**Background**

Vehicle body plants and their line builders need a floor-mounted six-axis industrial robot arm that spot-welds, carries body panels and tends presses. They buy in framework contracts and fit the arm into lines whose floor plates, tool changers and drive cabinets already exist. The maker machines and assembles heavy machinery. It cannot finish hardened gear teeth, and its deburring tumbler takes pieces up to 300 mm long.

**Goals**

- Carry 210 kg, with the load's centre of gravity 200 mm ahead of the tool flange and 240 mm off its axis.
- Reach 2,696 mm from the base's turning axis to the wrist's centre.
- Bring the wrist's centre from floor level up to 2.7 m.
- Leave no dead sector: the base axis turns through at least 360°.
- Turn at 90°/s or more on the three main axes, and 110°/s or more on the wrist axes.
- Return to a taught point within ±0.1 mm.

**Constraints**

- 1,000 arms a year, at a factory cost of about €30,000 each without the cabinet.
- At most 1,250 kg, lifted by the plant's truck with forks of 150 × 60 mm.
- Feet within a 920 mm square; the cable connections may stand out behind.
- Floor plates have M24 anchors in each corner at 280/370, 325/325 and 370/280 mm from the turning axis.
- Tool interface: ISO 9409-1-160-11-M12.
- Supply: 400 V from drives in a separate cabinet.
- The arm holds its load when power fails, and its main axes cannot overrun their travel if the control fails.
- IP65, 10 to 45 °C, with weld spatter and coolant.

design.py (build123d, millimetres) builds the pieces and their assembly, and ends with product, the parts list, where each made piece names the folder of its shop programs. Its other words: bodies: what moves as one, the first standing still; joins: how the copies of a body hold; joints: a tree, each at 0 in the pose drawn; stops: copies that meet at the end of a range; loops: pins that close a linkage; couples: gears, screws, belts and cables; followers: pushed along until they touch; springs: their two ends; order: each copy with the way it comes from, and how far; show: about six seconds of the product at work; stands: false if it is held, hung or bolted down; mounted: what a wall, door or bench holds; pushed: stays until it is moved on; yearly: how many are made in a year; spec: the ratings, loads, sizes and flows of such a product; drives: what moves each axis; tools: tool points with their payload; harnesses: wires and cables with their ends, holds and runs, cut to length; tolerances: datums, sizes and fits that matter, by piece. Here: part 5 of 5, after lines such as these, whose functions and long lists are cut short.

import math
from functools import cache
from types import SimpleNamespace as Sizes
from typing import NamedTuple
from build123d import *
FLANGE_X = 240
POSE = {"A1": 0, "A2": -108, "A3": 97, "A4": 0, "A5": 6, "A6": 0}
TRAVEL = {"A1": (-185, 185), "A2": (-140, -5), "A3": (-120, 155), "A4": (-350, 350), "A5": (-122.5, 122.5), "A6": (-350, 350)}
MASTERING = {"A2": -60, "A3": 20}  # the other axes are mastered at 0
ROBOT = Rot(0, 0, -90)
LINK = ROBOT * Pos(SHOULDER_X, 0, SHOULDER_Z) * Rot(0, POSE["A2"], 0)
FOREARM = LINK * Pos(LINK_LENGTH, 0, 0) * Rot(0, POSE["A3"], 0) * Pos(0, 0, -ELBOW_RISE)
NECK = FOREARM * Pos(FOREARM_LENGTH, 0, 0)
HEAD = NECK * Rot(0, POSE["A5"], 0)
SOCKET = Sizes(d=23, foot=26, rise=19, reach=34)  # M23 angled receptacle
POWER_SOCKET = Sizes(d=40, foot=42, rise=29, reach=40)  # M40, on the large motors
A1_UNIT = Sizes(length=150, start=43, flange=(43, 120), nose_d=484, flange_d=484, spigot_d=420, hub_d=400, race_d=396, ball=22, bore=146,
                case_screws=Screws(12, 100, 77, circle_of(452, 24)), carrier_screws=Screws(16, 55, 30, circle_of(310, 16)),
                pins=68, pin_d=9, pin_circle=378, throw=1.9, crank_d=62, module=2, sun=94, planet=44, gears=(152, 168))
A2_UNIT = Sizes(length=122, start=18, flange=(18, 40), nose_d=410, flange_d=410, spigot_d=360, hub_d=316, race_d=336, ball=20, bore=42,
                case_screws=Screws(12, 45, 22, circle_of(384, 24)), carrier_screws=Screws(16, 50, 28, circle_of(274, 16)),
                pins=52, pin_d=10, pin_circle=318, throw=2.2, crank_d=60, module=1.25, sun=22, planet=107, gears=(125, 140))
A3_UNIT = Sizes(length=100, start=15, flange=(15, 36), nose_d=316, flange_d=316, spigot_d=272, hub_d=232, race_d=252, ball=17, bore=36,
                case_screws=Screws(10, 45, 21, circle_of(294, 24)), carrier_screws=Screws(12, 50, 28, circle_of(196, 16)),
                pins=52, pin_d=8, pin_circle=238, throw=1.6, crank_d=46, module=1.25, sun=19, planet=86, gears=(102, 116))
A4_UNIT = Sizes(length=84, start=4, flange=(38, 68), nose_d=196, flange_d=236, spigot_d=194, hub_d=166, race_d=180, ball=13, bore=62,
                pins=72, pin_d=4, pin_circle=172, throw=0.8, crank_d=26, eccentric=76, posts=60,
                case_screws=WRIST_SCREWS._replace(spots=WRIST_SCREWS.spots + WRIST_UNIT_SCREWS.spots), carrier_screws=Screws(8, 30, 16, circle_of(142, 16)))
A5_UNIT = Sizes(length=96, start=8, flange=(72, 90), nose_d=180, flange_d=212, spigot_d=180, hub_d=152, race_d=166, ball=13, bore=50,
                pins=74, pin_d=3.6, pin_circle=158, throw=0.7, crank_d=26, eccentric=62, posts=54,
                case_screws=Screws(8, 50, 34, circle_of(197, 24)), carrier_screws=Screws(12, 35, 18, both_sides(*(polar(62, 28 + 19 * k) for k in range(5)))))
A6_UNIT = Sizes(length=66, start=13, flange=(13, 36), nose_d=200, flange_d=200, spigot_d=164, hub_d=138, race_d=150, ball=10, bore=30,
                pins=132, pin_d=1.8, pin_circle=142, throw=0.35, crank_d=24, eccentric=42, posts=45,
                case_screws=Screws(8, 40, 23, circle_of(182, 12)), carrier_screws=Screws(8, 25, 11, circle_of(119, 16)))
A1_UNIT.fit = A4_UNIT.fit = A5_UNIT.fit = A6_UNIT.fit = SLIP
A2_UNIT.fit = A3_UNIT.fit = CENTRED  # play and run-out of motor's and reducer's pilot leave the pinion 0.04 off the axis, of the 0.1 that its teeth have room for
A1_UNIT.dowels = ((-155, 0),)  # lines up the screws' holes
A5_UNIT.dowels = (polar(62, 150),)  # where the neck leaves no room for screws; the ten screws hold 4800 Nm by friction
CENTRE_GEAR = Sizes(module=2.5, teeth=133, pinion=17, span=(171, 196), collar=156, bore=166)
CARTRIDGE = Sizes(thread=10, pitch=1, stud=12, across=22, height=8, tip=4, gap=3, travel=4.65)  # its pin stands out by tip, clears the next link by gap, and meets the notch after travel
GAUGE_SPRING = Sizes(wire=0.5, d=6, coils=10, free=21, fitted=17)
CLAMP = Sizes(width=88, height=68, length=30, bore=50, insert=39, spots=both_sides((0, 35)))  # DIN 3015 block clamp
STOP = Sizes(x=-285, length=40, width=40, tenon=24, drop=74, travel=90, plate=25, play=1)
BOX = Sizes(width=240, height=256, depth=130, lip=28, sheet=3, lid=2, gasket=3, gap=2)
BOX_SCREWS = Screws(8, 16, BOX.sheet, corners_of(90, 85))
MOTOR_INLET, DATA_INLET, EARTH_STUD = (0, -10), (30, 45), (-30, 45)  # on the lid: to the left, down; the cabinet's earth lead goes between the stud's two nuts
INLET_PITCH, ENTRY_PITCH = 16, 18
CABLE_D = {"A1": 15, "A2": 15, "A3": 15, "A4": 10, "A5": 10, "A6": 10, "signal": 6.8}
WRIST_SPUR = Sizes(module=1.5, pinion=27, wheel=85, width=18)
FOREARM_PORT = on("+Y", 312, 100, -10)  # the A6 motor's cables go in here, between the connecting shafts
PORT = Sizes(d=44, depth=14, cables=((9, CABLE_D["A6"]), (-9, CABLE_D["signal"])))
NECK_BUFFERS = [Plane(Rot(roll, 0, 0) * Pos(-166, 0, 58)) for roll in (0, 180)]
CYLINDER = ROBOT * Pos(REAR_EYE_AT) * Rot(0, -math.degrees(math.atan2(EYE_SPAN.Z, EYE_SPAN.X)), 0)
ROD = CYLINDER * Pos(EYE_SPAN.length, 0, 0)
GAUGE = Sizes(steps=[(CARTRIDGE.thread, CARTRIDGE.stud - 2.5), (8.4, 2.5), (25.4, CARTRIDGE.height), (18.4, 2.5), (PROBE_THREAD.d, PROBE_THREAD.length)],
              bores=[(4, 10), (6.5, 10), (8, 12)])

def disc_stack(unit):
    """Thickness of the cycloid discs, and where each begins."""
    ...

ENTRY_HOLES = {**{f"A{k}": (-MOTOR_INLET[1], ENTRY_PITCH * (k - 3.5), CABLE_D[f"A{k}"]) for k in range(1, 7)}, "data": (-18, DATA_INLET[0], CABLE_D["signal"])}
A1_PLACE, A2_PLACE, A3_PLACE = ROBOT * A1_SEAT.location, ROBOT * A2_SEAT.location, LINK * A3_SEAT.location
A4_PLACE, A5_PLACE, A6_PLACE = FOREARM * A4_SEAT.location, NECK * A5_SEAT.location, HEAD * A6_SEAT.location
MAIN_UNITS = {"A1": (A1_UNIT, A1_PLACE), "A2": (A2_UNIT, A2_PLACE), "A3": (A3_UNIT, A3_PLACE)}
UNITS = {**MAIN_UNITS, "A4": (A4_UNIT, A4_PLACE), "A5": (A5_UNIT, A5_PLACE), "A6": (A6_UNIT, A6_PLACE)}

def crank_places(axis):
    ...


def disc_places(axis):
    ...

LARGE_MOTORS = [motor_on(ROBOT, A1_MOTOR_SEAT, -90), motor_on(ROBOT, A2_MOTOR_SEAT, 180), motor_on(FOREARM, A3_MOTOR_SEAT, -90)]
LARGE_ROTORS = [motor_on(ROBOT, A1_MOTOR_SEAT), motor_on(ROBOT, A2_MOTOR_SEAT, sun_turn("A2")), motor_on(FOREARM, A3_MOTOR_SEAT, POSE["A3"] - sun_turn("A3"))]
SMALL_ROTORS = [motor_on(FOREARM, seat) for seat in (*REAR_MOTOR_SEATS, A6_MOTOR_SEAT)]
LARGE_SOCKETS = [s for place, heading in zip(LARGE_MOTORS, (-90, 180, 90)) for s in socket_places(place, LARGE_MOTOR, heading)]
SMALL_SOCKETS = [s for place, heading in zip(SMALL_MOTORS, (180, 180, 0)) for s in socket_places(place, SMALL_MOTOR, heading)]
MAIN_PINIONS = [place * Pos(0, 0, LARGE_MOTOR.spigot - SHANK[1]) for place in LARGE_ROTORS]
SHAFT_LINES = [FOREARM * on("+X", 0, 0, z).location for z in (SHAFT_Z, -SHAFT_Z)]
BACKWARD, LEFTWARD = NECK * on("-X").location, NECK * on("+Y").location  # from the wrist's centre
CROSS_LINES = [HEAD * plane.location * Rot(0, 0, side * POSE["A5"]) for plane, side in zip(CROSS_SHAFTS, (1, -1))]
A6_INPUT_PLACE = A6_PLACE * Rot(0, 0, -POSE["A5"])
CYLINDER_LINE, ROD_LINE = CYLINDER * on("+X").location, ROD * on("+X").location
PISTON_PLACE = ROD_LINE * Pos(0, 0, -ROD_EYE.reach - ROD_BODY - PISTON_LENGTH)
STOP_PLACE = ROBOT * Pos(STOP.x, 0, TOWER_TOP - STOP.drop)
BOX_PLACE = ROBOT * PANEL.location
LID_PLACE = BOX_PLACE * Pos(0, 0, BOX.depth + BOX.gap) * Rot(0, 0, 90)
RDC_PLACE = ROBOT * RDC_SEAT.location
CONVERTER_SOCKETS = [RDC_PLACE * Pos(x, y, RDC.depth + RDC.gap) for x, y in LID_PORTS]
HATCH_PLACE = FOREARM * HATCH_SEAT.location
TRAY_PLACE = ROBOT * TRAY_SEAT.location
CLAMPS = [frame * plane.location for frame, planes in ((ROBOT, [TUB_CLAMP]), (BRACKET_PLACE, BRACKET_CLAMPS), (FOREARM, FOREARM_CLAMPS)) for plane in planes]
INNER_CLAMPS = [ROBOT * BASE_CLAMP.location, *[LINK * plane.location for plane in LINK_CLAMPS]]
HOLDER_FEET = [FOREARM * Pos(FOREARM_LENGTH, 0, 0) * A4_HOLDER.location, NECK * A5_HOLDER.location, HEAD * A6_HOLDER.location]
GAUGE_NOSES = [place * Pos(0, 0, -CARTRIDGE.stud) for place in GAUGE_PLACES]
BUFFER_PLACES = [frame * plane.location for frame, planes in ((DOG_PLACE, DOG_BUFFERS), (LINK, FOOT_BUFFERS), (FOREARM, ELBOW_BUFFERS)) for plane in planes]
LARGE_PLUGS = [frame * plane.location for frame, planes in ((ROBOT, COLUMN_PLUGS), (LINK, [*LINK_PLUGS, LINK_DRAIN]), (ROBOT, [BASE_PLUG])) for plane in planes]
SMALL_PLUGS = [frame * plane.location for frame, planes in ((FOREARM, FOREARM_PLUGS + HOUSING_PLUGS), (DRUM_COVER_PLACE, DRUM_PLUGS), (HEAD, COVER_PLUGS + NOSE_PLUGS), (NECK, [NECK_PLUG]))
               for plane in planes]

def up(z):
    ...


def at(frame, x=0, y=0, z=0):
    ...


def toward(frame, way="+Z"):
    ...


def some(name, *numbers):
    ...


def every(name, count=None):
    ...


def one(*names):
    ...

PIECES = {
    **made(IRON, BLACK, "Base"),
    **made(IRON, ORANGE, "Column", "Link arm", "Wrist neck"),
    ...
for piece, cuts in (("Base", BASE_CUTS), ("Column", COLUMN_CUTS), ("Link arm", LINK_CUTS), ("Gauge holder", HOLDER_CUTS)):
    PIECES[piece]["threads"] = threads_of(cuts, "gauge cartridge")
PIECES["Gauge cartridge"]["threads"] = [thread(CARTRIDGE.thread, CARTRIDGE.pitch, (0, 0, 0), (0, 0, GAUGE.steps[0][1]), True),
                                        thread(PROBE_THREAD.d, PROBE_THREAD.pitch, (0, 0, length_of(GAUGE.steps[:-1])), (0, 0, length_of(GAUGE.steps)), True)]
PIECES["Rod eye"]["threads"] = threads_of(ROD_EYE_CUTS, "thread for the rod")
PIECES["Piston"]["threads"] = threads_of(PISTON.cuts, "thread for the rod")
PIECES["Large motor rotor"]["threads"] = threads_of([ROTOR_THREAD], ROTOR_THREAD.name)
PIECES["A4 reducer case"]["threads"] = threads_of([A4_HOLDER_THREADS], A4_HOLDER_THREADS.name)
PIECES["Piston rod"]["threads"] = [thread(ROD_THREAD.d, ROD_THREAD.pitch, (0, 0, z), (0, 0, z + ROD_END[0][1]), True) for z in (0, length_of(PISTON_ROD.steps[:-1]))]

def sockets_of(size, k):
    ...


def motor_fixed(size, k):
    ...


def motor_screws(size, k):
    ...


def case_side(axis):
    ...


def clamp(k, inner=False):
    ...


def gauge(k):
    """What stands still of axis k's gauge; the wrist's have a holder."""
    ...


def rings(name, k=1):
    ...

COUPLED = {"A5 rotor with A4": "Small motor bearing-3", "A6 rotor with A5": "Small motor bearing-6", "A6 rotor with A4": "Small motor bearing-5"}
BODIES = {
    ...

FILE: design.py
    "rod": one("Piston rod", "Piston", "Piston seal", "Rod eye", "Rod eye bearing outer") + every("Piston guide ring", 2),
    **{f"gauge pin {k}": [f"Gauge pin-{k}", f"Gauge clip-{k}"] for k in range(1, 7)},
    **{f"A{k} rotor": [f"Large motor rotor-{k}", f"A{k} pinion-1", f"A{k} pinion screw-1", f"Key 8x25-{k}"] for k in (1, 2, 3)},
    "A1 centre gear": one("A1 centre gear"),
    **{f"{axis} crank {k}": [f"{axis} crank-{k}"] for axis in MAIN_UNITS for k in (1, 2, 3)},
    **{f"{axis} disc {k}": [f"{axis} cycloid disc-{k}"] for axis in UNITS for k in (1, 2)},
    **{name: [copy] for name, copy in COUPLED.items()},
    **{f"A{k + 3} rotor": [f"A{k + 3} pinion-1", *[f"{name}-{k}" for name in ("Small motor rotor", "Motor stub", "Connecting shaft", "Coupling", "Pinion bearing inner", "Circlip 20")]] for k in (1, 2)},
    "A6 rotor": ["Small motor rotor-3", *one("A6 shaft", "Key 4x14", "Small mitre gear", "A6 shaft bearing inner"), *every("Shim pack", 2), *every("Circlip 15", 2)],
    "A4 input": [*one("A4 reducer input", "A4 wheel"), "Key 6x14-3"],
    "A5 tube": [*one("A5 tube", "A5 wheel", "Large mitre gear", "Circlip 35", "Circlip 32", "Needle bearing", "A5 tube seal"), *every("Key 6x14", 2), *every("Tube bearing inner", 2)],
    "A5 input": ["A5 reducer input-1", "Large mitre gear-2", "Key 6x14-4"],
    **{f"cross shaft {k}": [f"Cross shaft-{k}", f"Side gear-{k}", f"Key 5x12-{k}", f"Small mitre gear-{k + 1}", f"Key 4x14-{k + 1}", *some("Cross bearing inner", 2 * k - 1, 2 * k)] for k in (1, 2)},
    "A6 input": ["A6 reducer input-1", "Small mitre gear-4", "Key 4x14-4"],
}

PRESSED = [
    ("Column-1", one("Guard tube seal", "A1 pinion seal", "Main pinion seal")), ("Forearm-1", ["Main pinion seal-2"]),
    ("Base-1", ["Carrier dowel-1", *every("Stop dowel", 2)]), ("Guard tube-1", one("Edge protector")),
    *[(f"A{k + 3} pinion-1", [f"Pinion bearing inner-{k}"]) for k in (1, 2)],
    ("Wrist rear housing-1", every("Pinion bearing outer", 2) + every("Wrist pinion seal", 2) + one("A6 shaft seal")),
    ("A4 reducer input-1", one("A4 wheel")), ("A5 reducer input-1", ["Large mitre gear-2"]), ("A6 reducer input-1", ["Small mitre gear-4"]),
    ("A5 tube-1", one("Large mitre gear", "Needle bearing", "A5 tube seal") + every("Tube bearing inner", 2)), ("Quill-1", one("Quill seal")),
    ("A6 shaft-1", ["Small mitre gear-1"]),
    ("Wrist neck-1", one("Fork bearing outer", "Fork seal") + ["Carrier dowel-2"]), ("A6 gear case-1", one("Fork sleeve") + every("Cross shaft seal", 2)),
    *[(f"Cross shaft-{k}", [f"Side gear-{k}", f"Small mitre gear-{k + 1}", *some("Cross bearing inner", 2 * k - 1, 2 * k)]) for k in (1, 2)],
    ("Rear eye-1", one("Rear eye bearing outer")), ("Rod eye-1", one("Rod eye bearing outer")),
    ("Gland-1", one("Rod seal", "Rod bush", "Rod wiper", "Bellows")),
    ("Connector box-1", every("Rivet bush", 6)), ("Forearm-1", ["Forearm grommet-1"]),
    ("Inner hose clamp-1", ["Clamp insert-1"]), ("Hose clamp-1", ["Clamp insert-2"]),  # squeezed between the clamp's halves
]
WELDED = [("Rear eye-1", "Cylinder bottom-1"), ("Cylinder bottom-1", "Cylinder tube-1"), ("Cylinder tube-1", "Manifold-1"),
          *[(f"{end}-{k}", f"Connecting shaft-{k}") for end in ("Motor stub", "Coupling") for k in (1, 2)], *[(side, "Connector box-1") for side in every("Connector box side", 2)]]


def hinge(body, carrier, place, way="+Z", name=None):
    joint = {"name": name or body, "type": "hinge", "on": carrier, "moves": body, "at": at(place), "axis": toward(place, way)}
    return {**joint, "range": [end - POSE[name] for end in TRAVEL[name]]} if name in TRAVEL else joint


def geared(follower, drive, ratio, *between, unit=False):
    return {"follows": follower, "drive": drive, "ratio": ratio, "between": list(between), **({"unit": True} if unit else {})}


# Each main reducer: the body that carries its cranks, and the way of its axis against the joint's
CRANK_CARRIERS = {"A1": ("base", "+Z"), "A2": ("column", "-Z"), "A3": ("link arm", "+Z")}
GAUGE_CARRIERS = list(enumerate(zip(("base", "column", "link arm", "forearm", "neck", "head"), GAUGE_NOSES), 1))
NOTCHED = one("Stop dog", "Link arm", "Forearm", "Wrist neck", "A6 gear case", "Tool flange")
JOINTS = [
    hinge("column", "base", A1_PLACE, name="A1"), hinge("link arm", "column", A2_PLACE, "-Z", "A2"), hinge("forearm", "link arm", A3_PLACE, name="A3"),
    hinge("neck", "forearm", A4_PLACE, "-Z", "A4"), hinge("head", "neck", A5_PLACE, name="A5"), hinge("flange", "head", A6_PLACE, "-Z", "A6"),
    {"name": "trailing stop", "type": "slide", "on": "base", "moves": "trailing stop", "at": at(STOP_PLACE, z=STOP.drop), "axis": toward(ROBOT, "+Y"), "range": [-STOP.travel, STOP.travel]},
    hinge("cylinder", "column", CYLINDER, "+Y"),
    {"name": "rod", "type": "slide", "on": "cylinder", "moves": "rod", "at": at(PISTON_PLACE), "axis": toward(ROD_LINE), "range": [-14, 233]},
    *[{"name": f"gauge pin {k}", "type": "slide", "on": body, "moves": f"gauge pin {k}", "at": at(nose), "axis": toward(nose, "-Z"), "range": [0, CARTRIDGE.travel],
       **({"after": {f"A{k}": turn}} if (turn := MASTERING.get(f"A{k}", 0) - POSE[f"A{k}"]) else {})}
      for k, (body, nose) in GAUGE_CARRIERS],
    hinge("A1 centre gear", "base", A1_PLACE * up(CENTRE_GEAR.span[0])),
    hinge("A1 rotor", "column", LARGE_ROTORS[0], "-Z"), hinge("A2 rotor", "column", LARGE_ROTORS[1], "-Z"), hinge("A3 rotor", "forearm", LARGE_ROTORS[2], "-Z"),
    *[hinge(f"{axis} crank {k + 1}", body, place * up(UNITS[axis][0].length), way) for axis, (body, way) in CRANK_CARRIERS.items() for k, place in enumerate(crank_places(axis))],
    *[hinge(f"{axis} disc {k + 1}", f"{axis} crank 1", crank_places(axis)[0] * Pos((1 - 2 * k) * UNITS[axis][0].throw, 0, z), way)
      for axis, (_, way) in CRANK_CARRIERS.items() for k, z in enumerate(disc_stack(UNITS[axis][0])[1])],
    *[hinge(body, carrier, place, "-Z") for place, chain in zip(SMALL_ROTORS, (["A4 rotor"], ["A5 rotor with A4", "A5 rotor"], ["A6 rotor with A5", "A6 rotor with A4", "A6 rotor"]))
      for carrier, body in zip(["forearm", *chain], chain)],
    hinge("A4 input", "forearm", A4_PLACE), hinge("A5 tube", "neck", BACKWARD), hinge("A5 input", "neck", A5_PLACE),
    *[hinge(f"cross shaft {k + 1}", "head", line) for k, line in enumerate(CROSS_LINES)], hinge("A6 input", "head", A6_PLACE, "-Z"),
    *[hinge(f"{axis} disc {k + 1}", f"{axis} input", place, way) for axis, way in (("A4", "+Z"), ("A5", "+Z"), ("A6", "-Z")) for k, place in enumerate(disc_places(axis))],
]
A1_INNER_RATIO = A1_UNIT.pins * A1_UNIT.planet / A1_UNIT.sun
WRIST_SPUR_RATIO = WRIST_SPUR.wheel / WRIST_SPUR.pinion
COUPLES = [
    *[geared(f"{axis} crank 1", axis, unit.pins, f"{axis} cycloid disc-1", f"{axis} reducer case-1", unit=True) for axis, (unit, _) in MAIN_UNITS.items()],
    *[geared(f"{axis} crank {k}", f"{axis} crank 1", 1, f"{axis} crank-{k}", f"{axis} cycloid disc-1", unit=True) for axis in MAIN_UNITS for k in (2, 3)],
    *[geared(f"{axis} disc {k}", f"{axis} input", ratio, f"{axis} cycloid disc-{k}", f"{axis} reducer input-1", unit=True)
      for axis, ratio in (("A4", A4_UNIT.pins / (1 - A4_UNIT.pins)), ("A5", -1), ("A6", A6_UNIT.pins / (1 - A6_UNIT.pins))) for k in (1, 2)],
    *[geared(f"{axis} disc {k}", f"{axis} crank 1", -1, f"{axis} cycloid disc-{k}", f"{axis} crank-1", unit=True) for axis in MAIN_UNITS for k in (1, 2)],
    geared("A1 centre gear", "A1 crank 1", -A1_UNIT.planet / A1_UNIT.sun, "A1 centre gear-1", "A1 crank-1", unit=True),
    # The A1 and A3 motors ride on the link that they drive, which adds one turn to their ratios
    geared("A1 rotor", "A1 centre gear", -CENTRE_GEAR.teeth / CENTRE_GEAR.pinion * (1 + 1 / A1_INNER_RATIO), "A1 pinion-1", "A1 centre gear-1"),
    geared("A2 rotor", "A2 crank 1", -A2_UNIT.planet / A2_UNIT.sun, "A2 pinion-1", "A2 crank-1"),
    geared("A3 rotor", "A3 crank 1", -A3_UNIT.planet / A3_UNIT.sun - 1 / A3_UNIT.pins, "A3 pinion-1", "A3 crank-1"),
    geared("A4 input", "A4", A4_UNIT.pins - 1, "A4 reducer input-1", "A4 reducer carrier-1", unit=True),
    geared("A4 rotor", "A4 input", -WRIST_SPUR_RATIO, "A4 pinion-1", "A4 wheel-1"),
    geared("A5 input", "A5", A5_UNIT.pins, "A5 cycloid disc-1", "A5 reducer case-1", unit=True),
    geared("A5 tube", "A5 input", -1, "Large mitre gear-1", "Large mitre gear-2"),
    geared("A5 rotor", "A5 tube", -WRIST_SPUR_RATIO, "A5 pinion-1", "A5 wheel-1"),
    geared("A6 input", "A6", 1 - A6_UNIT.pins, "A6 reducer input-1", "A6 reducer carrier-1", unit=True),
    geared("cross shaft 2", "A6 input", -1, "Small mitre gear-3", "Small mitre gear-4"),
    geared("cross shaft 1", "cross shaft 2", -1, "Side gear-1", "Side gear-2"),
    geared("A6 rotor", "cross shaft 1", -1, "Small mitre gear-1", "Small mitre gear-2"),
    geared("A5 rotor with A4", "A4", WRIST_SPUR_RATIO, "A5 pinion-1", "A5 wheel-1"),
    geared("A6 rotor with A4", "A4", -1, "Small mitre gear-1", "Small mitre gear-2"),
    geared("A6 rotor with A5", "A5", 1, "Small mitre gear-1", "Small mitre gear-2"),
]


def put(copies, frame=None, way="+Z", travel=60):
    """A step of the order: the copies come from that way of the frame."""
    step = {"put": [copies] if isinstance(copies, str) else copies}
    return {**step, "from": toward(frame, way), "travel": travel} if frame is not None else step


def led_in(copies, frame, *moves):
    """A step of several straight moves, from its place outward."""
    return {"put": copies, "path": [toward(frame, move) for move in moves]}


def group(name, frame, way, travel, *steps):
    """Built aside, then brought in."""
    return [{"group": name, "steps": list(steps)}, put(f"@{name}", frame, way, travel)]


def reducer(axis):
    inside = every(f"{axis} cycloid disc", 2) + (every(f"{axis} crank", 3) if axis in MAIN_UNITS else one(f"{axis} reducer input"))
    return case_side(axis) + one(f"{axis} reducer carrier") + inside + one("A1 centre gear", "A1 centre bearing") * (axis == "A1")


def each_in(name, places, *numbers):
    return [put(f"{name}-{k}", places[k - 1], travel=20) for k in numbers]


def drive_fitted(k, travel):
    """A large motor takes its pinion, and goes in with it."""
    place = LARGE_MOTORS[k - 1]
    return [*group(f"A{k} pinion with motor", place, "-Z", travel, put(f"A{k} pinion-1"), put(f"Key 8x25-{k}", MAIN_PINIONS[k - 1], "+X", 12),
                   put([*motor_fixed("Large", k), f"Large motor rotor-{k}"], place, "-Z"), put(f"A{k} pinion screw-1", place, travel=230)),
            put(motor_screws("Large", k), place, "-Z", 40)]


def small_motor_fitted(k):
    """It slides onto its shaft's spline."""
    return [put([*motor_fixed("Small", k), f"Small motor rotor-{k}"], FOREARM, "-X", 90), put(motor_screws("Small", k), FOREARM, "-X", 40)]


def connecting_shaft_fitted(k):
    """The shaft goes in alone, and is turned until its coupling slips onto the pinion."""
    return group(f"connecting shaft {k}", FOREARM, "-X", 980, put(f"Connecting shaft-{k}"), put(f"Motor stub-{k}", FOREARM, "-X"), put(f"Coupling-{k}", FOREARM, "+X"))


def gauge_fitted(k):
    (cartridge, spring, cap, *holder), nose = gauge(k), GAUGE_NOSES[k - 1]
    held = [put(copies, HOLDER_FEET[k - 4], travel=travel) for copies, travel in ((holder[:1], 20), (holder[1:], 62)) if copies]
    return held + group(f"gauge {k}", nose, "+Z", 20, put(cartridge), put(spring, nose, travel=30), put(f"Gauge pin-{k}", nose, travel=40), put(f"Gauge clip-{k}", nose, "+X", 10),
                        put(cap, nose, travel=12))


def clamp_fitted(k, inner=False):
    block, *screws = clamp(k, inner)
    place = (INNER_CLAMPS if inner else CLAMPS)[k - 1]
    return [put(block, place, *(("+Z", 40) if not inner else ("-X", 260) if k == 2 else ("+X", 120))), put(screws, place, "-Z" if inner else "+Z", 45 if inner else 85)]


def cross_shaft_fitted(k):
    """On the bench, where the press can bear on the shaft's other end and no force passes the bearings."""
    line = CROSS_LINES[k - 1]
    return [*group(f"cross shaft {k}", line, "+Z", 120, put(f"Cross shaft-{k}"), put(rings("Cross bearing", 2 * k - 1), line, "-Z")),
            put(f"Cross shaft seal-{k}", line), put(rings("Cross bearing", 2 * k), line), put(f"Bore circlip 32-{k}", line),
            put(f"Key 4x14-{k + 1}", line, "+X", 10), put(f"Small mitre gear-{k + 1}", line, "-Z", 30), put(f"Key 5x12-{k}", line, "+X", 10), put(f"Side gear-{k}", line)]


def wrist_pinion_fitted(k):
    line = SHAFT_LINES[k - 1]
    return [put(rings("Pinion bearing", k), line), put(f"Bore circlip 47-{k}", line), put(f"A{k + 3} pinion-1", line, travel=130), put(f"Circlip 20-{k}", line, "-Z", 80),
            put(f"Wrist pinion seal-{k}", line, "-Z")]


WRIST_ORDER = [
    put("Wrist neck-1"), put("Fork bearing outer-1", NECK, "-Y"), put("Fork seal-1", NECK, "-Y"), *each_in("A5 buffer", [NECK * p.location for p in NECK_BUFFERS], 1, 2),
    put(one("A4 carrier O-ring", "Quill O-ring"), NECK, "-X"), put("A5 carrier O-ring-1", NECK, "+Y"), *each_in("Oil plug M10", SMALL_PLUGS, 11),
    *group("quill", NECK, "-X", 260,
           put("Quill-1"), put("Quill seal-1", NECK, "-X"),
           *group("A5 tube", NECK, "+X", 360, put("A5 tube-1"), put(rings("Tube bearing", 1), NECK, "+X"), put("Key 6x14-1", NECK, travel=10),
                  put("Large mitre gear-1", NECK, "+X"), put("Needle bearing-1", NECK, "+X")),
           put(rings("Tube bearing", 2), NECK, "-X", 160), put("Circlip 35-1", NECK, "-X", 160),
           *group("A6 shaft", NECK, "+X", 470, put("A6 shaft-1"), put("Key 4x14-1", NECK, travel=10), put("Small mitre gear-1", NECK, "+X")),
           put("A5 tube seal-1", NECK, "-X", 90)),
    *group("A4 reducer", NECK, "-X", 240, put(reducer("A4")), put("Key 6x14-3", NECK, travel=10), put("A4 wheel-1", NECK, "-X")),
    *[led_in([screw], A4_PLACE, (0, 0, -40), (x, -y, 0)) for screw, (x, y) in zip(every("A4 carrier screw"), A4_UNIT.carrier_screws.spots)],
    put("A4 case O-ring-1", NECK, "-X"), put("Wrist gear ring-1", NECK, "-X", 170),
    put("Key 6x14-2", NECK, travel=10), put("A5 wheel-1", NECK, "-X", 120), put("Circlip 32-1", NECK, "-X", 90), put("Circlip 15-1", NECK, "-X"), put("Shim pack-1", NECK, "-X"),
    *group("rear housing", NECK, "-X", 150, put("Wrist rear housing-1"), *wrist_pinion_fitted(1), *wrist_pinion_fitted(2), *each_in("Oil plug M10", SMALL_PLUGS, 3, 4)),
    put(every("Wrist unit screw"), NECK, "+X", 110), put(rings("A6 shaft bearing"), NECK, "-X"),
    *[put(copy, NECK, "-X") for copy in ("Bore circlip 32-3", "Shim pack-2", "Circlip 15-2", "A6 shaft seal-1")], *small_motor_fitted(3),
]
HEAD_ORDER = [
    *group("head", HEAD, "+X", 240,
           put("Swivel head-1"), put("A6 case O-ring-1", HEAD, "+X"),
           *group("A6 reducer", HEAD, "+X", 90, put(reducer("A6")), put("Key 4x14-4", A6_INPUT_PLACE, "+X", 10), put("Small mitre gear-4", HEAD, "-X")),  # warmed to 160 C, it slides on
           put(every("A6 case screw"), HEAD, "+X"), put("Tool flange-1", HEAD, "+X"), put(every("A6 carrier screw"), HEAD, "+X")),
    put("Carrier dowel-2", HEAD, "+Y", 100),
    *group("A5 reducer", HEAD, "+Y", 130, put(reducer("A5")), put("Key 6x14-4", A5_PLACE, "+X", 10), put("Large mitre gear-2", HEAD, "-Y")),
    put(every("A5 carrier screw"), HEAD, "-Y", 40), put("Drum cover O-ring-1", HEAD, "+Y"), put("Drum cover-1", HEAD, "+Y"), put(every("A5 case screw"), HEAD, "+Y", 70),
    *group("gear case", HEAD, "-Y", 70, put("A6 gear case-1"), put("Fork sleeve-1", HEAD, "+Y"), *cross_shaft_fitted(1), *cross_shaft_fitted(2)),
    put(every("Gear case screw"), HEAD, "-Y", 90),
    put("Oval cover-1", HEAD, "-Y"), put(every("Oval cover screw"), HEAD, "-Y"), *each_in("Oil plug M10", SMALL_PLUGS, 5, 6, 7, 8, 9, 10),
]
COUNTERBALANCE_ORDER = [  # the tube is honed through once the manifold is welded on, and only then closed
    put("Cylinder tube-1"), put("Manifold-1", CYLINDER, "+X"), put("Cylinder bottom-1", CYLINDER, "-X"), put("Rear eye-1", CYLINDER, "-X"),
    put(rings("Rear eye bearing"), CYLINDER, "-Y"), put("Pivot spacer-1", CYLINDER, "+Y"),
    *group("piston", CYLINDER, "+X", 330, put("Piston rod-1"), put("Piston-1", CYLINDER, "-X"), put("Piston seal-1", CYLINDER, "-X"),
           put("Piston guide ring-1", CYLINDER, "-X", 20), put("Piston guide ring-2", CYLINDER, "-Z")),
    *group("gland", CYLINDER, "+X", 170, put("Gland-1"), put("Rod seal-1", CYLINDER, "-X"), put("Gland seal-1", CYLINDER, "-X"),
           put("Rod bush-1", CYLINDER, "+X"), put("Rod wiper-1", CYLINDER, "+X")),
    put(every("Gland screw"), CYLINDER, "+X"), put("Bellows-1", CYLINDER, "+X", 130), put("Rod eye-1", CYLINDER, "+X"), put(rings("Rod eye bearing"), CYLINDER, "-Y"),
    put(every("Accumulator", 2), CYLINDER, "-X", 20), put(one("Pressure gauge", "Charging valve"), CYLINDER, "-Y", 20),
    put(one("Burst disc", "Breather"), CYLINDER, "+Z", 20), put("Pressure plug-1", CYLINDER, "-Z", 20),
]
ORDER = [
    put("Base-1"), *clamp_fitted(1, True), put("Clamp insert-1", INNER_CLAMPS[0], "+X"), put("Guard tube-1", ROBOT), put("Guard tube O-ring-1", ROBOT, travel=260),
    put(one("Drain O-ring", "Carrier dowel"), ROBOT),
    *group("trailing stop", ROBOT, "+Z", 60, put("Stop plate-1"), put("Trailing stop-1", ROBOT, "-Z"), put("Stop cap-1", ROBOT), put(every("Stop cap screw"), ROBOT)),
    put(every("Stop plate screw"), ROBOT, travel=35), put(every("Stop dowel", 2), ROBOT),  # once their holes are reamed through plate and base
    *group("column", ROBOT, "+Z", 260,
           put("Column-1"), put("Guard tube seal-1", ROBOT, "-Z", 120), put("A1 case O-ring-1", ROBOT, "-Z"), put("A2 carrier O-ring-1", ROBOT, "-Y"),
           put(reducer("A1"), ROBOT, "-Z", 120), put(every("A1 case screw"), ROBOT, "-Z", 110),
           put("Stop dog-1", ROBOT, "-Z"), put(every("Stop dog screw"), ROBOT, "-Z", 130), *each_in("Stop buffer", BUFFER_PLACES, 1, 2)),
    put(every("A1 carrier screw"), ROBOT, "-Z"), put(one("A1 pinion seal", "Edge protector"), ROBOT),
    put("Converter box-1", RDC_PLACE), put(every("Converter box screw"), RDC_PLACE, travel=80),
    *group("converter board", RDC_PLACE, "+Z", 60, put("Converter board-1"), put(every("Converter socket", 7), RDC_PLACE, travel=10)),
    put("Memory board-1", RDC_PLACE), put(every("Board screw", 7), RDC_PLACE), put("Converter gasket-1", RDC_PLACE, travel=30), put("Converter lid-1", RDC_PLACE, travel=30),
    put(every("Converter lid screw"), RDC_PLACE, travel=80), *[put(nut, RDC_PLACE, travel=20) for nut in every("Converter socket nut", 7)],
    *clamp_fitted(1), put("Clamp insert-2", CLAMPS[0], "+X"),
    *drive_fitted(1, 120),
    *group("link arm", LINK, "-Y", 120,
           put("Link arm-1"), put("A2 case O-ring-1", LINK, "+Y"),
           put(reducer("A2"), LINK, "+Y", 120), put(every("A2 case screw"), LINK, "+Y"),
           *each_in("Stop buffer", BUFFER_PLACES, 3, 4)),
    put(every("A2 carrier screw"), ROBOT, "+Y"), put("Main pinion seal-1", ROBOT, "+Y"),
    *drive_fitted(2, 200),
    *group("forearm", LINK, "+Y", 120,
           put("Forearm-1"), put("Main pinion seal-2", LINK, "-Y", 120), put("A3 case O-ring-1", LINK, "-Y"),
           put(reducer("A3"), LINK, "-Y", 120), put(every("A3 case screw"), LINK, "-Y"),
           *each_in("Stop buffer", BUFFER_PLACES, 5, 6)),
    put(every("A3 carrier screw"), LINK, "-Y"), *drive_fitted(3, 170),
    *group("wrist", FOREARM, "+X", 280, *WRIST_ORDER), *[put(every("Wrist screw")[side::2], FOREARM, "+X", 185) for side in (0, 1)], *HEAD_ORDER,
    *[step for k in (1, 2) for step in connecting_shaft_fitted(k) + small_motor_fitted(k)], put("Rod spacer-1", ROBOT, "-Y", 150),

    {"group": "counterbalance", "steps": COUNTERBALANCE_ORDER}, led_in(["@counterbalance"], CYLINDER, (0, -4.5, 0), (-30, 0, -48), (-30, 0, -14), (-50, 0, 0)),
    put("Pivot pin-1", ROBOT, "-Y", 140), put("Pivot keeper screw-1", ROBOT, "-X", 80), put("Pivot cap-1", ROBOT, "-Y"), put(every("Pivot cap screw"), ROBOT, "-Y"),
    put("Rod pin-1", ROBOT, "-Y", 190), put(every("Rod pin screw"), ROBOT, "-Y"),
    *group("hose bracket", ROBOT, "-Y", 200, put("Hose bracket-1"), *clamp_fitted(2), *clamp_fitted(3)),
    put(every("Hose bracket screw"), ROBOT, travel=35), *clamp_fitted(2, True), *clamp_fitted(3, True), put("Forearm grommet-1", FOREARM, "+Y"),
    *clamp_fitted(4), *clamp_fitted(5),
    *group("connector box", BOX_PLACE, "+Z", 60, put("Connector box-1"), put(every("Rivet bush", 6), BOX_PLACE, "-Z", 20),
           put("Connector box side-1", BOX_PLACE, "+Y"), put("Connector box side-2", BOX_PLACE, "-Y")),
    put(every("Connector box screw"), BOX_PLACE, travel=160), put("Cable entry-1", BOX_PLACE, travel=20), put("Connector gasket-1", BOX_PLACE),
    *group("connector lid", LID_PLACE, "+Z", 140,
           put("Connector lid-1"), put(one("Motor inlet", "Data inlet"), LID_PLACE), put(every("Motor inlet screw"), LID_PLACE),
           put(every("Motor inlet nut", 4) + one("Data inlet nut", "Earth screw"), LID_PLACE, "-Z"), *[put(nut, LID_PLACE) for nut in every("Earth nut", 2)]),
    put(every("Connector lid screw"), LID_PLACE), *[put(sheet, TRAY_PLACE, travel=20) for sheet in one("Glide liner", "Cable tray")], put(every("Cable tray screw"), TRAY_PLACE, travel=30),
    put("Hatch gasket-1", HATCH_PLACE), put("Hatch cover-1", HATCH_PLACE), put(every("Hatch screw"), HATCH_PLACE, travel=20),
    *each_in("Oil plug M18", LARGE_PLUGS, 1, 2, 3, 4, 5, 6), *each_in("Oil plug M10", SMALL_PLUGS, 1, 2), *[step for k in range(1, 7) for step in gauge_fitted(k)],
]

# ---------------------------------------------------------------- wiring
# The controller stands in a cabinet of its own, with the drives, the brakes' outputs and the stop circuit, which cuts both.
#   3 x 400 V from six drives: motor inlet, one screened cable a motor. A1 to A3: 1.42 Nm/A, 19 A at the rated torque, 45 A for a second at the peak,
#   M40 plugs; A4 to A6: 1.05 Nm/A, 9 A and 20 A, M23 plugs
#   24 V from six brake outputs, 1.2 A or 0.7 A: two more cores of the same cables; without it the brakes close
#   24 V 0.5 A and the RS-485 line: data inlet, data cable, converter board, which makes 12 V for its exciters, 5 V and 3.3 V
#   resolvers (7 V, 50 mA) and winding sensors: one screened cable a motor, a pair to each winding, to the converter board; memory board: 3.3 V and I2C from there

RDC_USERS = ("A6", "A5", "A4", "A3", "A2", "data", "A1")  # of the converter board's sockets
DATA_NETS, MEMORY_NETS = ("+24V", "GND", "BUS_A", "BUS_B"), ("+3V3", "GND", "SDA", "SCL")
MEMORY_SOCKETS = ((52, -14), (0, -10))
CORE_COLOURS = ("white", "brown", "green", "yellow", "grey", "pink", "blue", "red")
MOTOR_SOCKETS = list(zip([copy for size in ("Large", "Small") for k in (1, 2, 3) for copy in sockets_of(size, k)], LARGE_SOCKETS + SMALL_SOCKETS))


def resolver_nets(axis):
    """Four twisted pairs; two axes share an exciter."""
    exciter = f"EXC{(int(axis[1]) + 1) // 2}"
    return *(f"{winding}_{end}" for winding in (exciter, f"SIN_{axis}", f"COS_{axis}") for end in "PN"), f"TEMP_{axis}", "GND"


def motor_end(axis, resolver=False):
    copy, place = MOTOR_SOCKETS[2 * int(axis[1]) - 2 + resolver]
    socket = POWER_SOCKET if "power" in copy else SOCKET
    return {"on": copy, "by": f"M{socket.d} {8 if resolver else 6}", "at": at(place, socket.reach, 0, socket.rise), "out": toward(place, "+X"), "keyed": "labels and lengths"}


def converter_end(user):
    k = RDC_USERS.index(user)
    return {"on": f"Converter socket-{k + 1}", "by": "M12 8", "at": at(CONVERTER_SOCKETS[k], z=14), "out": toward(RDC_PLACE), "keyed": "numbered sleeves"}


def inlet_end(axis):
    # The frame goes into the inlet from outside once the lid is on, while the cables slide back through their entry
    return {"on": "Motor inlet-1", "by": "ferrule", "pitch": 5, "at": at(LID_PLACE, INLET_PITCH * (int(axis[1]) - 3.5), MOTOR_INLET[1], BOX.lid - 8),
            "out": toward(LID_PLACE, "-Z"), "row": toward(LID_PLACE, "+Y"), "after": "@connector lid"}


def resolver_ends(*axes):
    return {name: end for axis in axes for name, end in ((f"{axis} converter", converter_end(axis)), (f"{axis} resolver", motor_end(axis, True)))}


def signal_cable(start, end, nets, amps):
    return {"kind": f"{len(nets)}x0.25 screened twisted-pair robot cable", "d": CABLE_D["signal"], "from": start, "to": end,
            "cores": [[net, str(k), str(k), colour, amps] for k, (net, colour) in enumerate(zip(nets, CORE_COLOURS), 1)]}


def resolver_cable(axis):
    return signal_cable(f"{axis} converter", f"{axis} resolver", resolver_nets(axis), 0.05)


def motor_cable(axis):
    section, amps, brake = (6, 19, 1.2) if axis in MAIN_UNITS else (1.5, 9, 0.7)
    cores = [(f"U_{axis}", "black", amps), (f"V_{axis}", "brown", amps), ("PE", "green-yellow", 0), (f"BRAKE_{axis}", "red 1 mm2", brake),
             (f"BRAKE_RETURN_{axis}", "blue 1 mm2", brake), (f"W_{axis}", "grey", amps)]
    return {"kind": f"6x{section} screened robot cable", "d": CABLE_D[axis], "from": f"{axis} inlet", "to": f"{axis} motor",
            "cores": [[net, str(k), str(k), colour, load] for k, (net, colour, load) in enumerate(cores, 1)]}


def held(copy, place):
    return {"by": copy, "at": at(place, z=CLAMP.height / 2), "along": toward(place, "+X")}


def run(start, length, end, frame=ROBOT, *points):
    return [start, length, *[at(frame, *point) for point in points], end]


def hose(*via):
    return {"via": run(*via), "cover": "conduit 38"}


ARM_AXES = ("A3", "A4", "A5", "A6")
# All cables are torsion types that bear 360 degrees a metre.
# The cable set is made and tested on a bench with its plugs and hoses, and drawn in whole; clamps and grommets are split and close round it, and the
# link arm's two clamps come in on the hose. It is listed at the step where its last clamp is closed
HARNESSES = [
    {"name": "Cable set", "after": "Cable entry-1",
     "ends": {**{f"{axis} inlet": inlet_end(axis) for axis in UNITS}, **{f"{axis} motor": motor_end(axis) for axis in UNITS}, **resolver_ends(*ARM_AXES),
              "data inlet": {"on": "Data inlet-1", "by": "solder", "at": at(LID_PLACE, *DATA_INLET, BOX.lid - 12), "out": toward(LID_PLACE, "-Z"), "after": "@connector lid"},
              "data converter": converter_end("data")},
     "holds": {**{f"{name} entry": {"by": "Cable entry-1", "at": at(BOX_PLACE, x, y, BOX.sheet / 2), "along": toward(BOX_PLACE, "-Z")} for name, (x, y, _) in ENTRY_HOLES.items()},
               "base": held("Clamp insert-1", INNER_CLAMPS[0]), "tub": held("Clamp insert-2", CLAMPS[0]),
               **{name: held(f"Inner hose clamp-{k}", INNER_CLAMPS[k - 1]) for k, name in enumerate(("foot", "head"), 2)},
               **{name: held(f"Hose clamp-{k}", CLAMPS[k - 1]) for k, name in enumerate(("tail", "bracket", "top", "side"), 2)},
               **{name: {"by": "Forearm grommet-1", "at": at(FOREARM * FOREARM_PORT.location, 0, y, -PORT.depth / 2), "along": toward(FOREARM, "-Y")}
                  for name, (y, _) in zip(("power port", "signal port"), PORT.cables)}},
     "runs": [
         *[[f"{name} inlet", 120 if name in UNITS else 130, f"{name} entry", length, "base"] for name, length in zip(ENTRY_HOLES, (166, 158, 155, 160, 161, 171, 165))],
         # Over A1 the cables are unbound, so that each twists by itself. They lie in a wide turn on the liner, flexed as on a radius of 120, and rise 580 along
         # the axis: 80 degrees a metre over the whole run, 300 if the riser alone takes the twist
         run("base", 2300, "tub", ROBOT, (-140, 45, 115), (-50, 165, 55), (105, 150, 35), (185, 15, 35), (130, -130, 35), (-15, -185, 35), (-160, -45, 60), (-90, 65, 130),
             (-5, 40, 250), (25, 5, 460), (20, -40, 600), (45, 20, 710), (35, 130, 690), (-60, 155, 590)),
         run("tub", 405, "A1 motor", ROBOT, (-310, 115, 555), (-405, 100, 600), (-400, 108, 665)),
         run("tub", 815, "A2 motor", ROBOT, (-285, 150, 640), (-200, 165, 722), (-40, 160, 700), (90, 85, 680), (175, 54, 692)),
         run("tub", 290, "data converter", ROBOT, (-305, 70, 605)),
         {"via": run("tub", 465, "tail", ROBOT, (-295, 90, 530)), "cover": "ties"},
         *[run(f"{axis} converter", length, "tail", ROBOT, (-325, y + 25, 625), (-315, y + 55, 570))
           for axis, y, length in zip(ARM_AXES, (-43, -63, -83, -103), (365, 345, 325, 305))],
         hose("tail", 196, "bracket"),
         hose("bracket", 860, "foot", ROBOT, (-80, -385, 470), (100, -372, 445), (290, -350, 580), (325, -335, 740)),
         hose("foot", 650, "head", LINK, (540, -360, 0)),
         hose("head", 915, "top", LINK, (1050, -350, 0), (1160, -385, -100), (1205, -285, -290)),
         hose("top", 250, "side", FOREARM, (255, 80, 150)),
         run("side", 420, "A3 motor", FOREARM, (230, 150, -120), (215, 265, -100)),
         run("side", 315, "A3 resolver", FOREARM, (225, 140, -90), (195, 230, -80)),
         run("side", 645, "A4 motor", FOREARM, (130, 110, -80), (-90, 104, -72), (-190, 90, 10)),
         run("side", 640, "A4 resolver", FOREARM, (130, 96, -70), (-90, 92, -64), (-160, 84, 50)),
         run("side", 610, "A5 motor", FOREARM, (130, 104, -96)),
         run("side", 565, "A5 resolver", FOREARM, (130, 90, -86), (-90, 84, -82)),
         run("side", 470, "power port", FOREARM, (235, 130, -90), (290, 195, -85), (311, 165, -24)), run("power port", 205, "A6 motor", FOREARM, (368, 32, -19)),
         run("side", 310, "signal port", FOREARM, (245, 125, -70), (295, 175, -55), (312, 150, -5)), run("signal port", 240, "A6 resolver", FOREARM, (375, 30, 8))],
     "cables": [*map(motor_cable, UNITS), *map(resolver_cable, ARM_AXES), signal_cable("data inlet", "data converter", DATA_NETS, 0.5)]},
    {"name": "A1 resolver cable", "after": "Hose clamp screw-10", "ends": resolver_ends("A1"), "runs": [run("A1 converter", 155, "A1 resolver")],
     "cables": [resolver_cable("A1")]},
    {"name": "A2 resolver cable", "after": "Hose clamp screw-10", "ends": resolver_ends("A2"), "cables": [resolver_cable("A2")],
     "runs": [run("A2 converter", 775, "A2 resolver", ROBOT, (-310, 70, 622), (-200, 150, 622), (-40, 150, 665), (90, 95, 660), (200, 72, 656))]},
    {"name": "Memory link", "after": "Board screw-7", "ends": {"converter": {"board": "Converter board-1", "ref": "J8"}, "memory": {"board": "Memory board-1", "ref": "J1"}},
     "runs": [run("converter", 55, "memory")],
     "wires": [[net, f"converter.{k}", f"memory.{k}", f"AWG26 {colour}", 0.02] for k, (net, colour) in enumerate(zip(MEMORY_NETS, ("red", "black", "blue", "yellow")), 1)]},
    {"name": "Earth lead", "after": "Connector box screw-4",
     "ends": {"stud": {"on": "Earth screw-1", "by": "ring M8", "at": at(LID_PLACE, *EARTH_STUD), "out": toward(LID_PLACE, "-X"), "row": toward(LID_PLACE, "-Z")},
              "base": {"on": "Connector box screw-4", "by": "ring M8", "at": at(BOX_PLACE, *BOX_SCREWS.spots[3], BOX.sheet), "out": toward(BOX_PLACE, "+X"), "row": toward(BOX_PLACE)}},
     "runs": [run("stud", 240, "base")], "wires": [["PE", "stud.1", "base.1", "6 mm2 flex green-yellow"]]},
]

# Axis, motor, rated and peak Nm, degrees a second; the gearing passes 75 to 80 %. The counterbalance leaves A2 3700 of its 9900 Nm at full reach.
DRIVES = [("A1", "Large", 1, 5500, 11000, 105), ("A2", "Large", 2, 5500, 13000, 107), ("A3", "Large", 3, 5100, 11000, 114),
          ("A4", "Small", 1, 1500, 3500, 136), ("A5", "Small", 2, 1500, 3500, 129), ("A6", "Small", 3, 900, 2000, 206)]

product = {
    "name": "Six-axis industrial robot, 210 kg at 2696 mm",
    "yearly": 1000,
    "pieces": PIECES,
    "bodies": BODIES,
    "joins": [[copy, host, "press"] for host, copies in PRESSED for copy in copies] + [[*pair, "weld"] for pair in WELDED]
             + [[socket, "Converter board-1", "solder"] for socket in every("Converter socket", 7)] + [["A5 wheel-1", "A5 tube-1", "glue"]],
    "joints": JOINTS,
    "couples": COUPLES,
    "loops": [{"between": ["rod", "link arm"], "at": at(ROD), "axis": toward(ROD, "+Y")}],
    "stops": [{"joint": "trailing stop", "at": end, "between": ["Trailing stop-1", "Stop plate-1"]} for end in (-STOP.travel, STOP.travel)]
             + [{"joint": f"gauge pin {k}", "at": end, "between": pair} for k, link in enumerate(NOTCHED, 1)
                for end, pair in ((0, [f"Gauge clip-{k}", f"Gauge cartridge-{k}"]), (CARTRIDGE.travel, [f"Gauge pin-{k}", link]))],
    "springs": [{"copy": f"Gauge spring-{k}", "from": [body, at(nose, z=GAUGE.bores[0][1])], "to": [f"gauge pin {k}", at(nose, z=GAUGE.bores[0][1] + GAUGE_SPRING.fitted)]}
                for k, (body, nose) in GAUGE_CARRIERS],
    "followers": [{"joint": "trailing stop", "between": ["Trailing stop-1", "Stop buffer-1", "Stop buffer-2"], "pushed": True}],
    "drives": [{"joint": axis, "by": [f"{size} motor stator-{k}", f"{size} motor rotor-{k}"], "rated": rated, "peak": peak, "speed": speed, "brake": True,
                **({"with": f"A{int(axis[1]) - 1}"} if axis in ("A5", "A6") else {})} for axis, size, k, rated, peak, speed in DRIVES],
    "tools": [{"on": "Tool flange-1", "at": at(HEAD, FLANGE_X), "payload_kg": 210}],
    "tolerances": {"together": [["Stop plate", "Base"]]},
    "harnesses": HARNESSES,
    "order": ORDER,
    "show": [
        {"move": {"A1": -70, "A2": 62, "A3": -22, "A5": 55}, "seconds": 1.5},
        {"move": {"A1": -70, "A2": 28, "A3": -24, "A5": 91, "A6": 90}, "seconds": 1},
        {"move": {"A1": 120, "A2": 45, "A3": -45, "A4": 90, "A5": 60, "A6": -180}, "seconds": 2.5},
        {"move": {"A1": 0, "A2": 0, "A3": 0, "A4": 0, "A5": 0, "A6": 0}, "seconds": 1.8},
    ],
    "stands": False,
    "mounted": ["Base-1"],
    "spec": {"grams": 1111000, "volts": 400, "ip": 65, "mates": [["Tool flange-1", "PCD 160"]], "loads": [{"in": "Cylinder tube-1", "bar": 400}]},
}
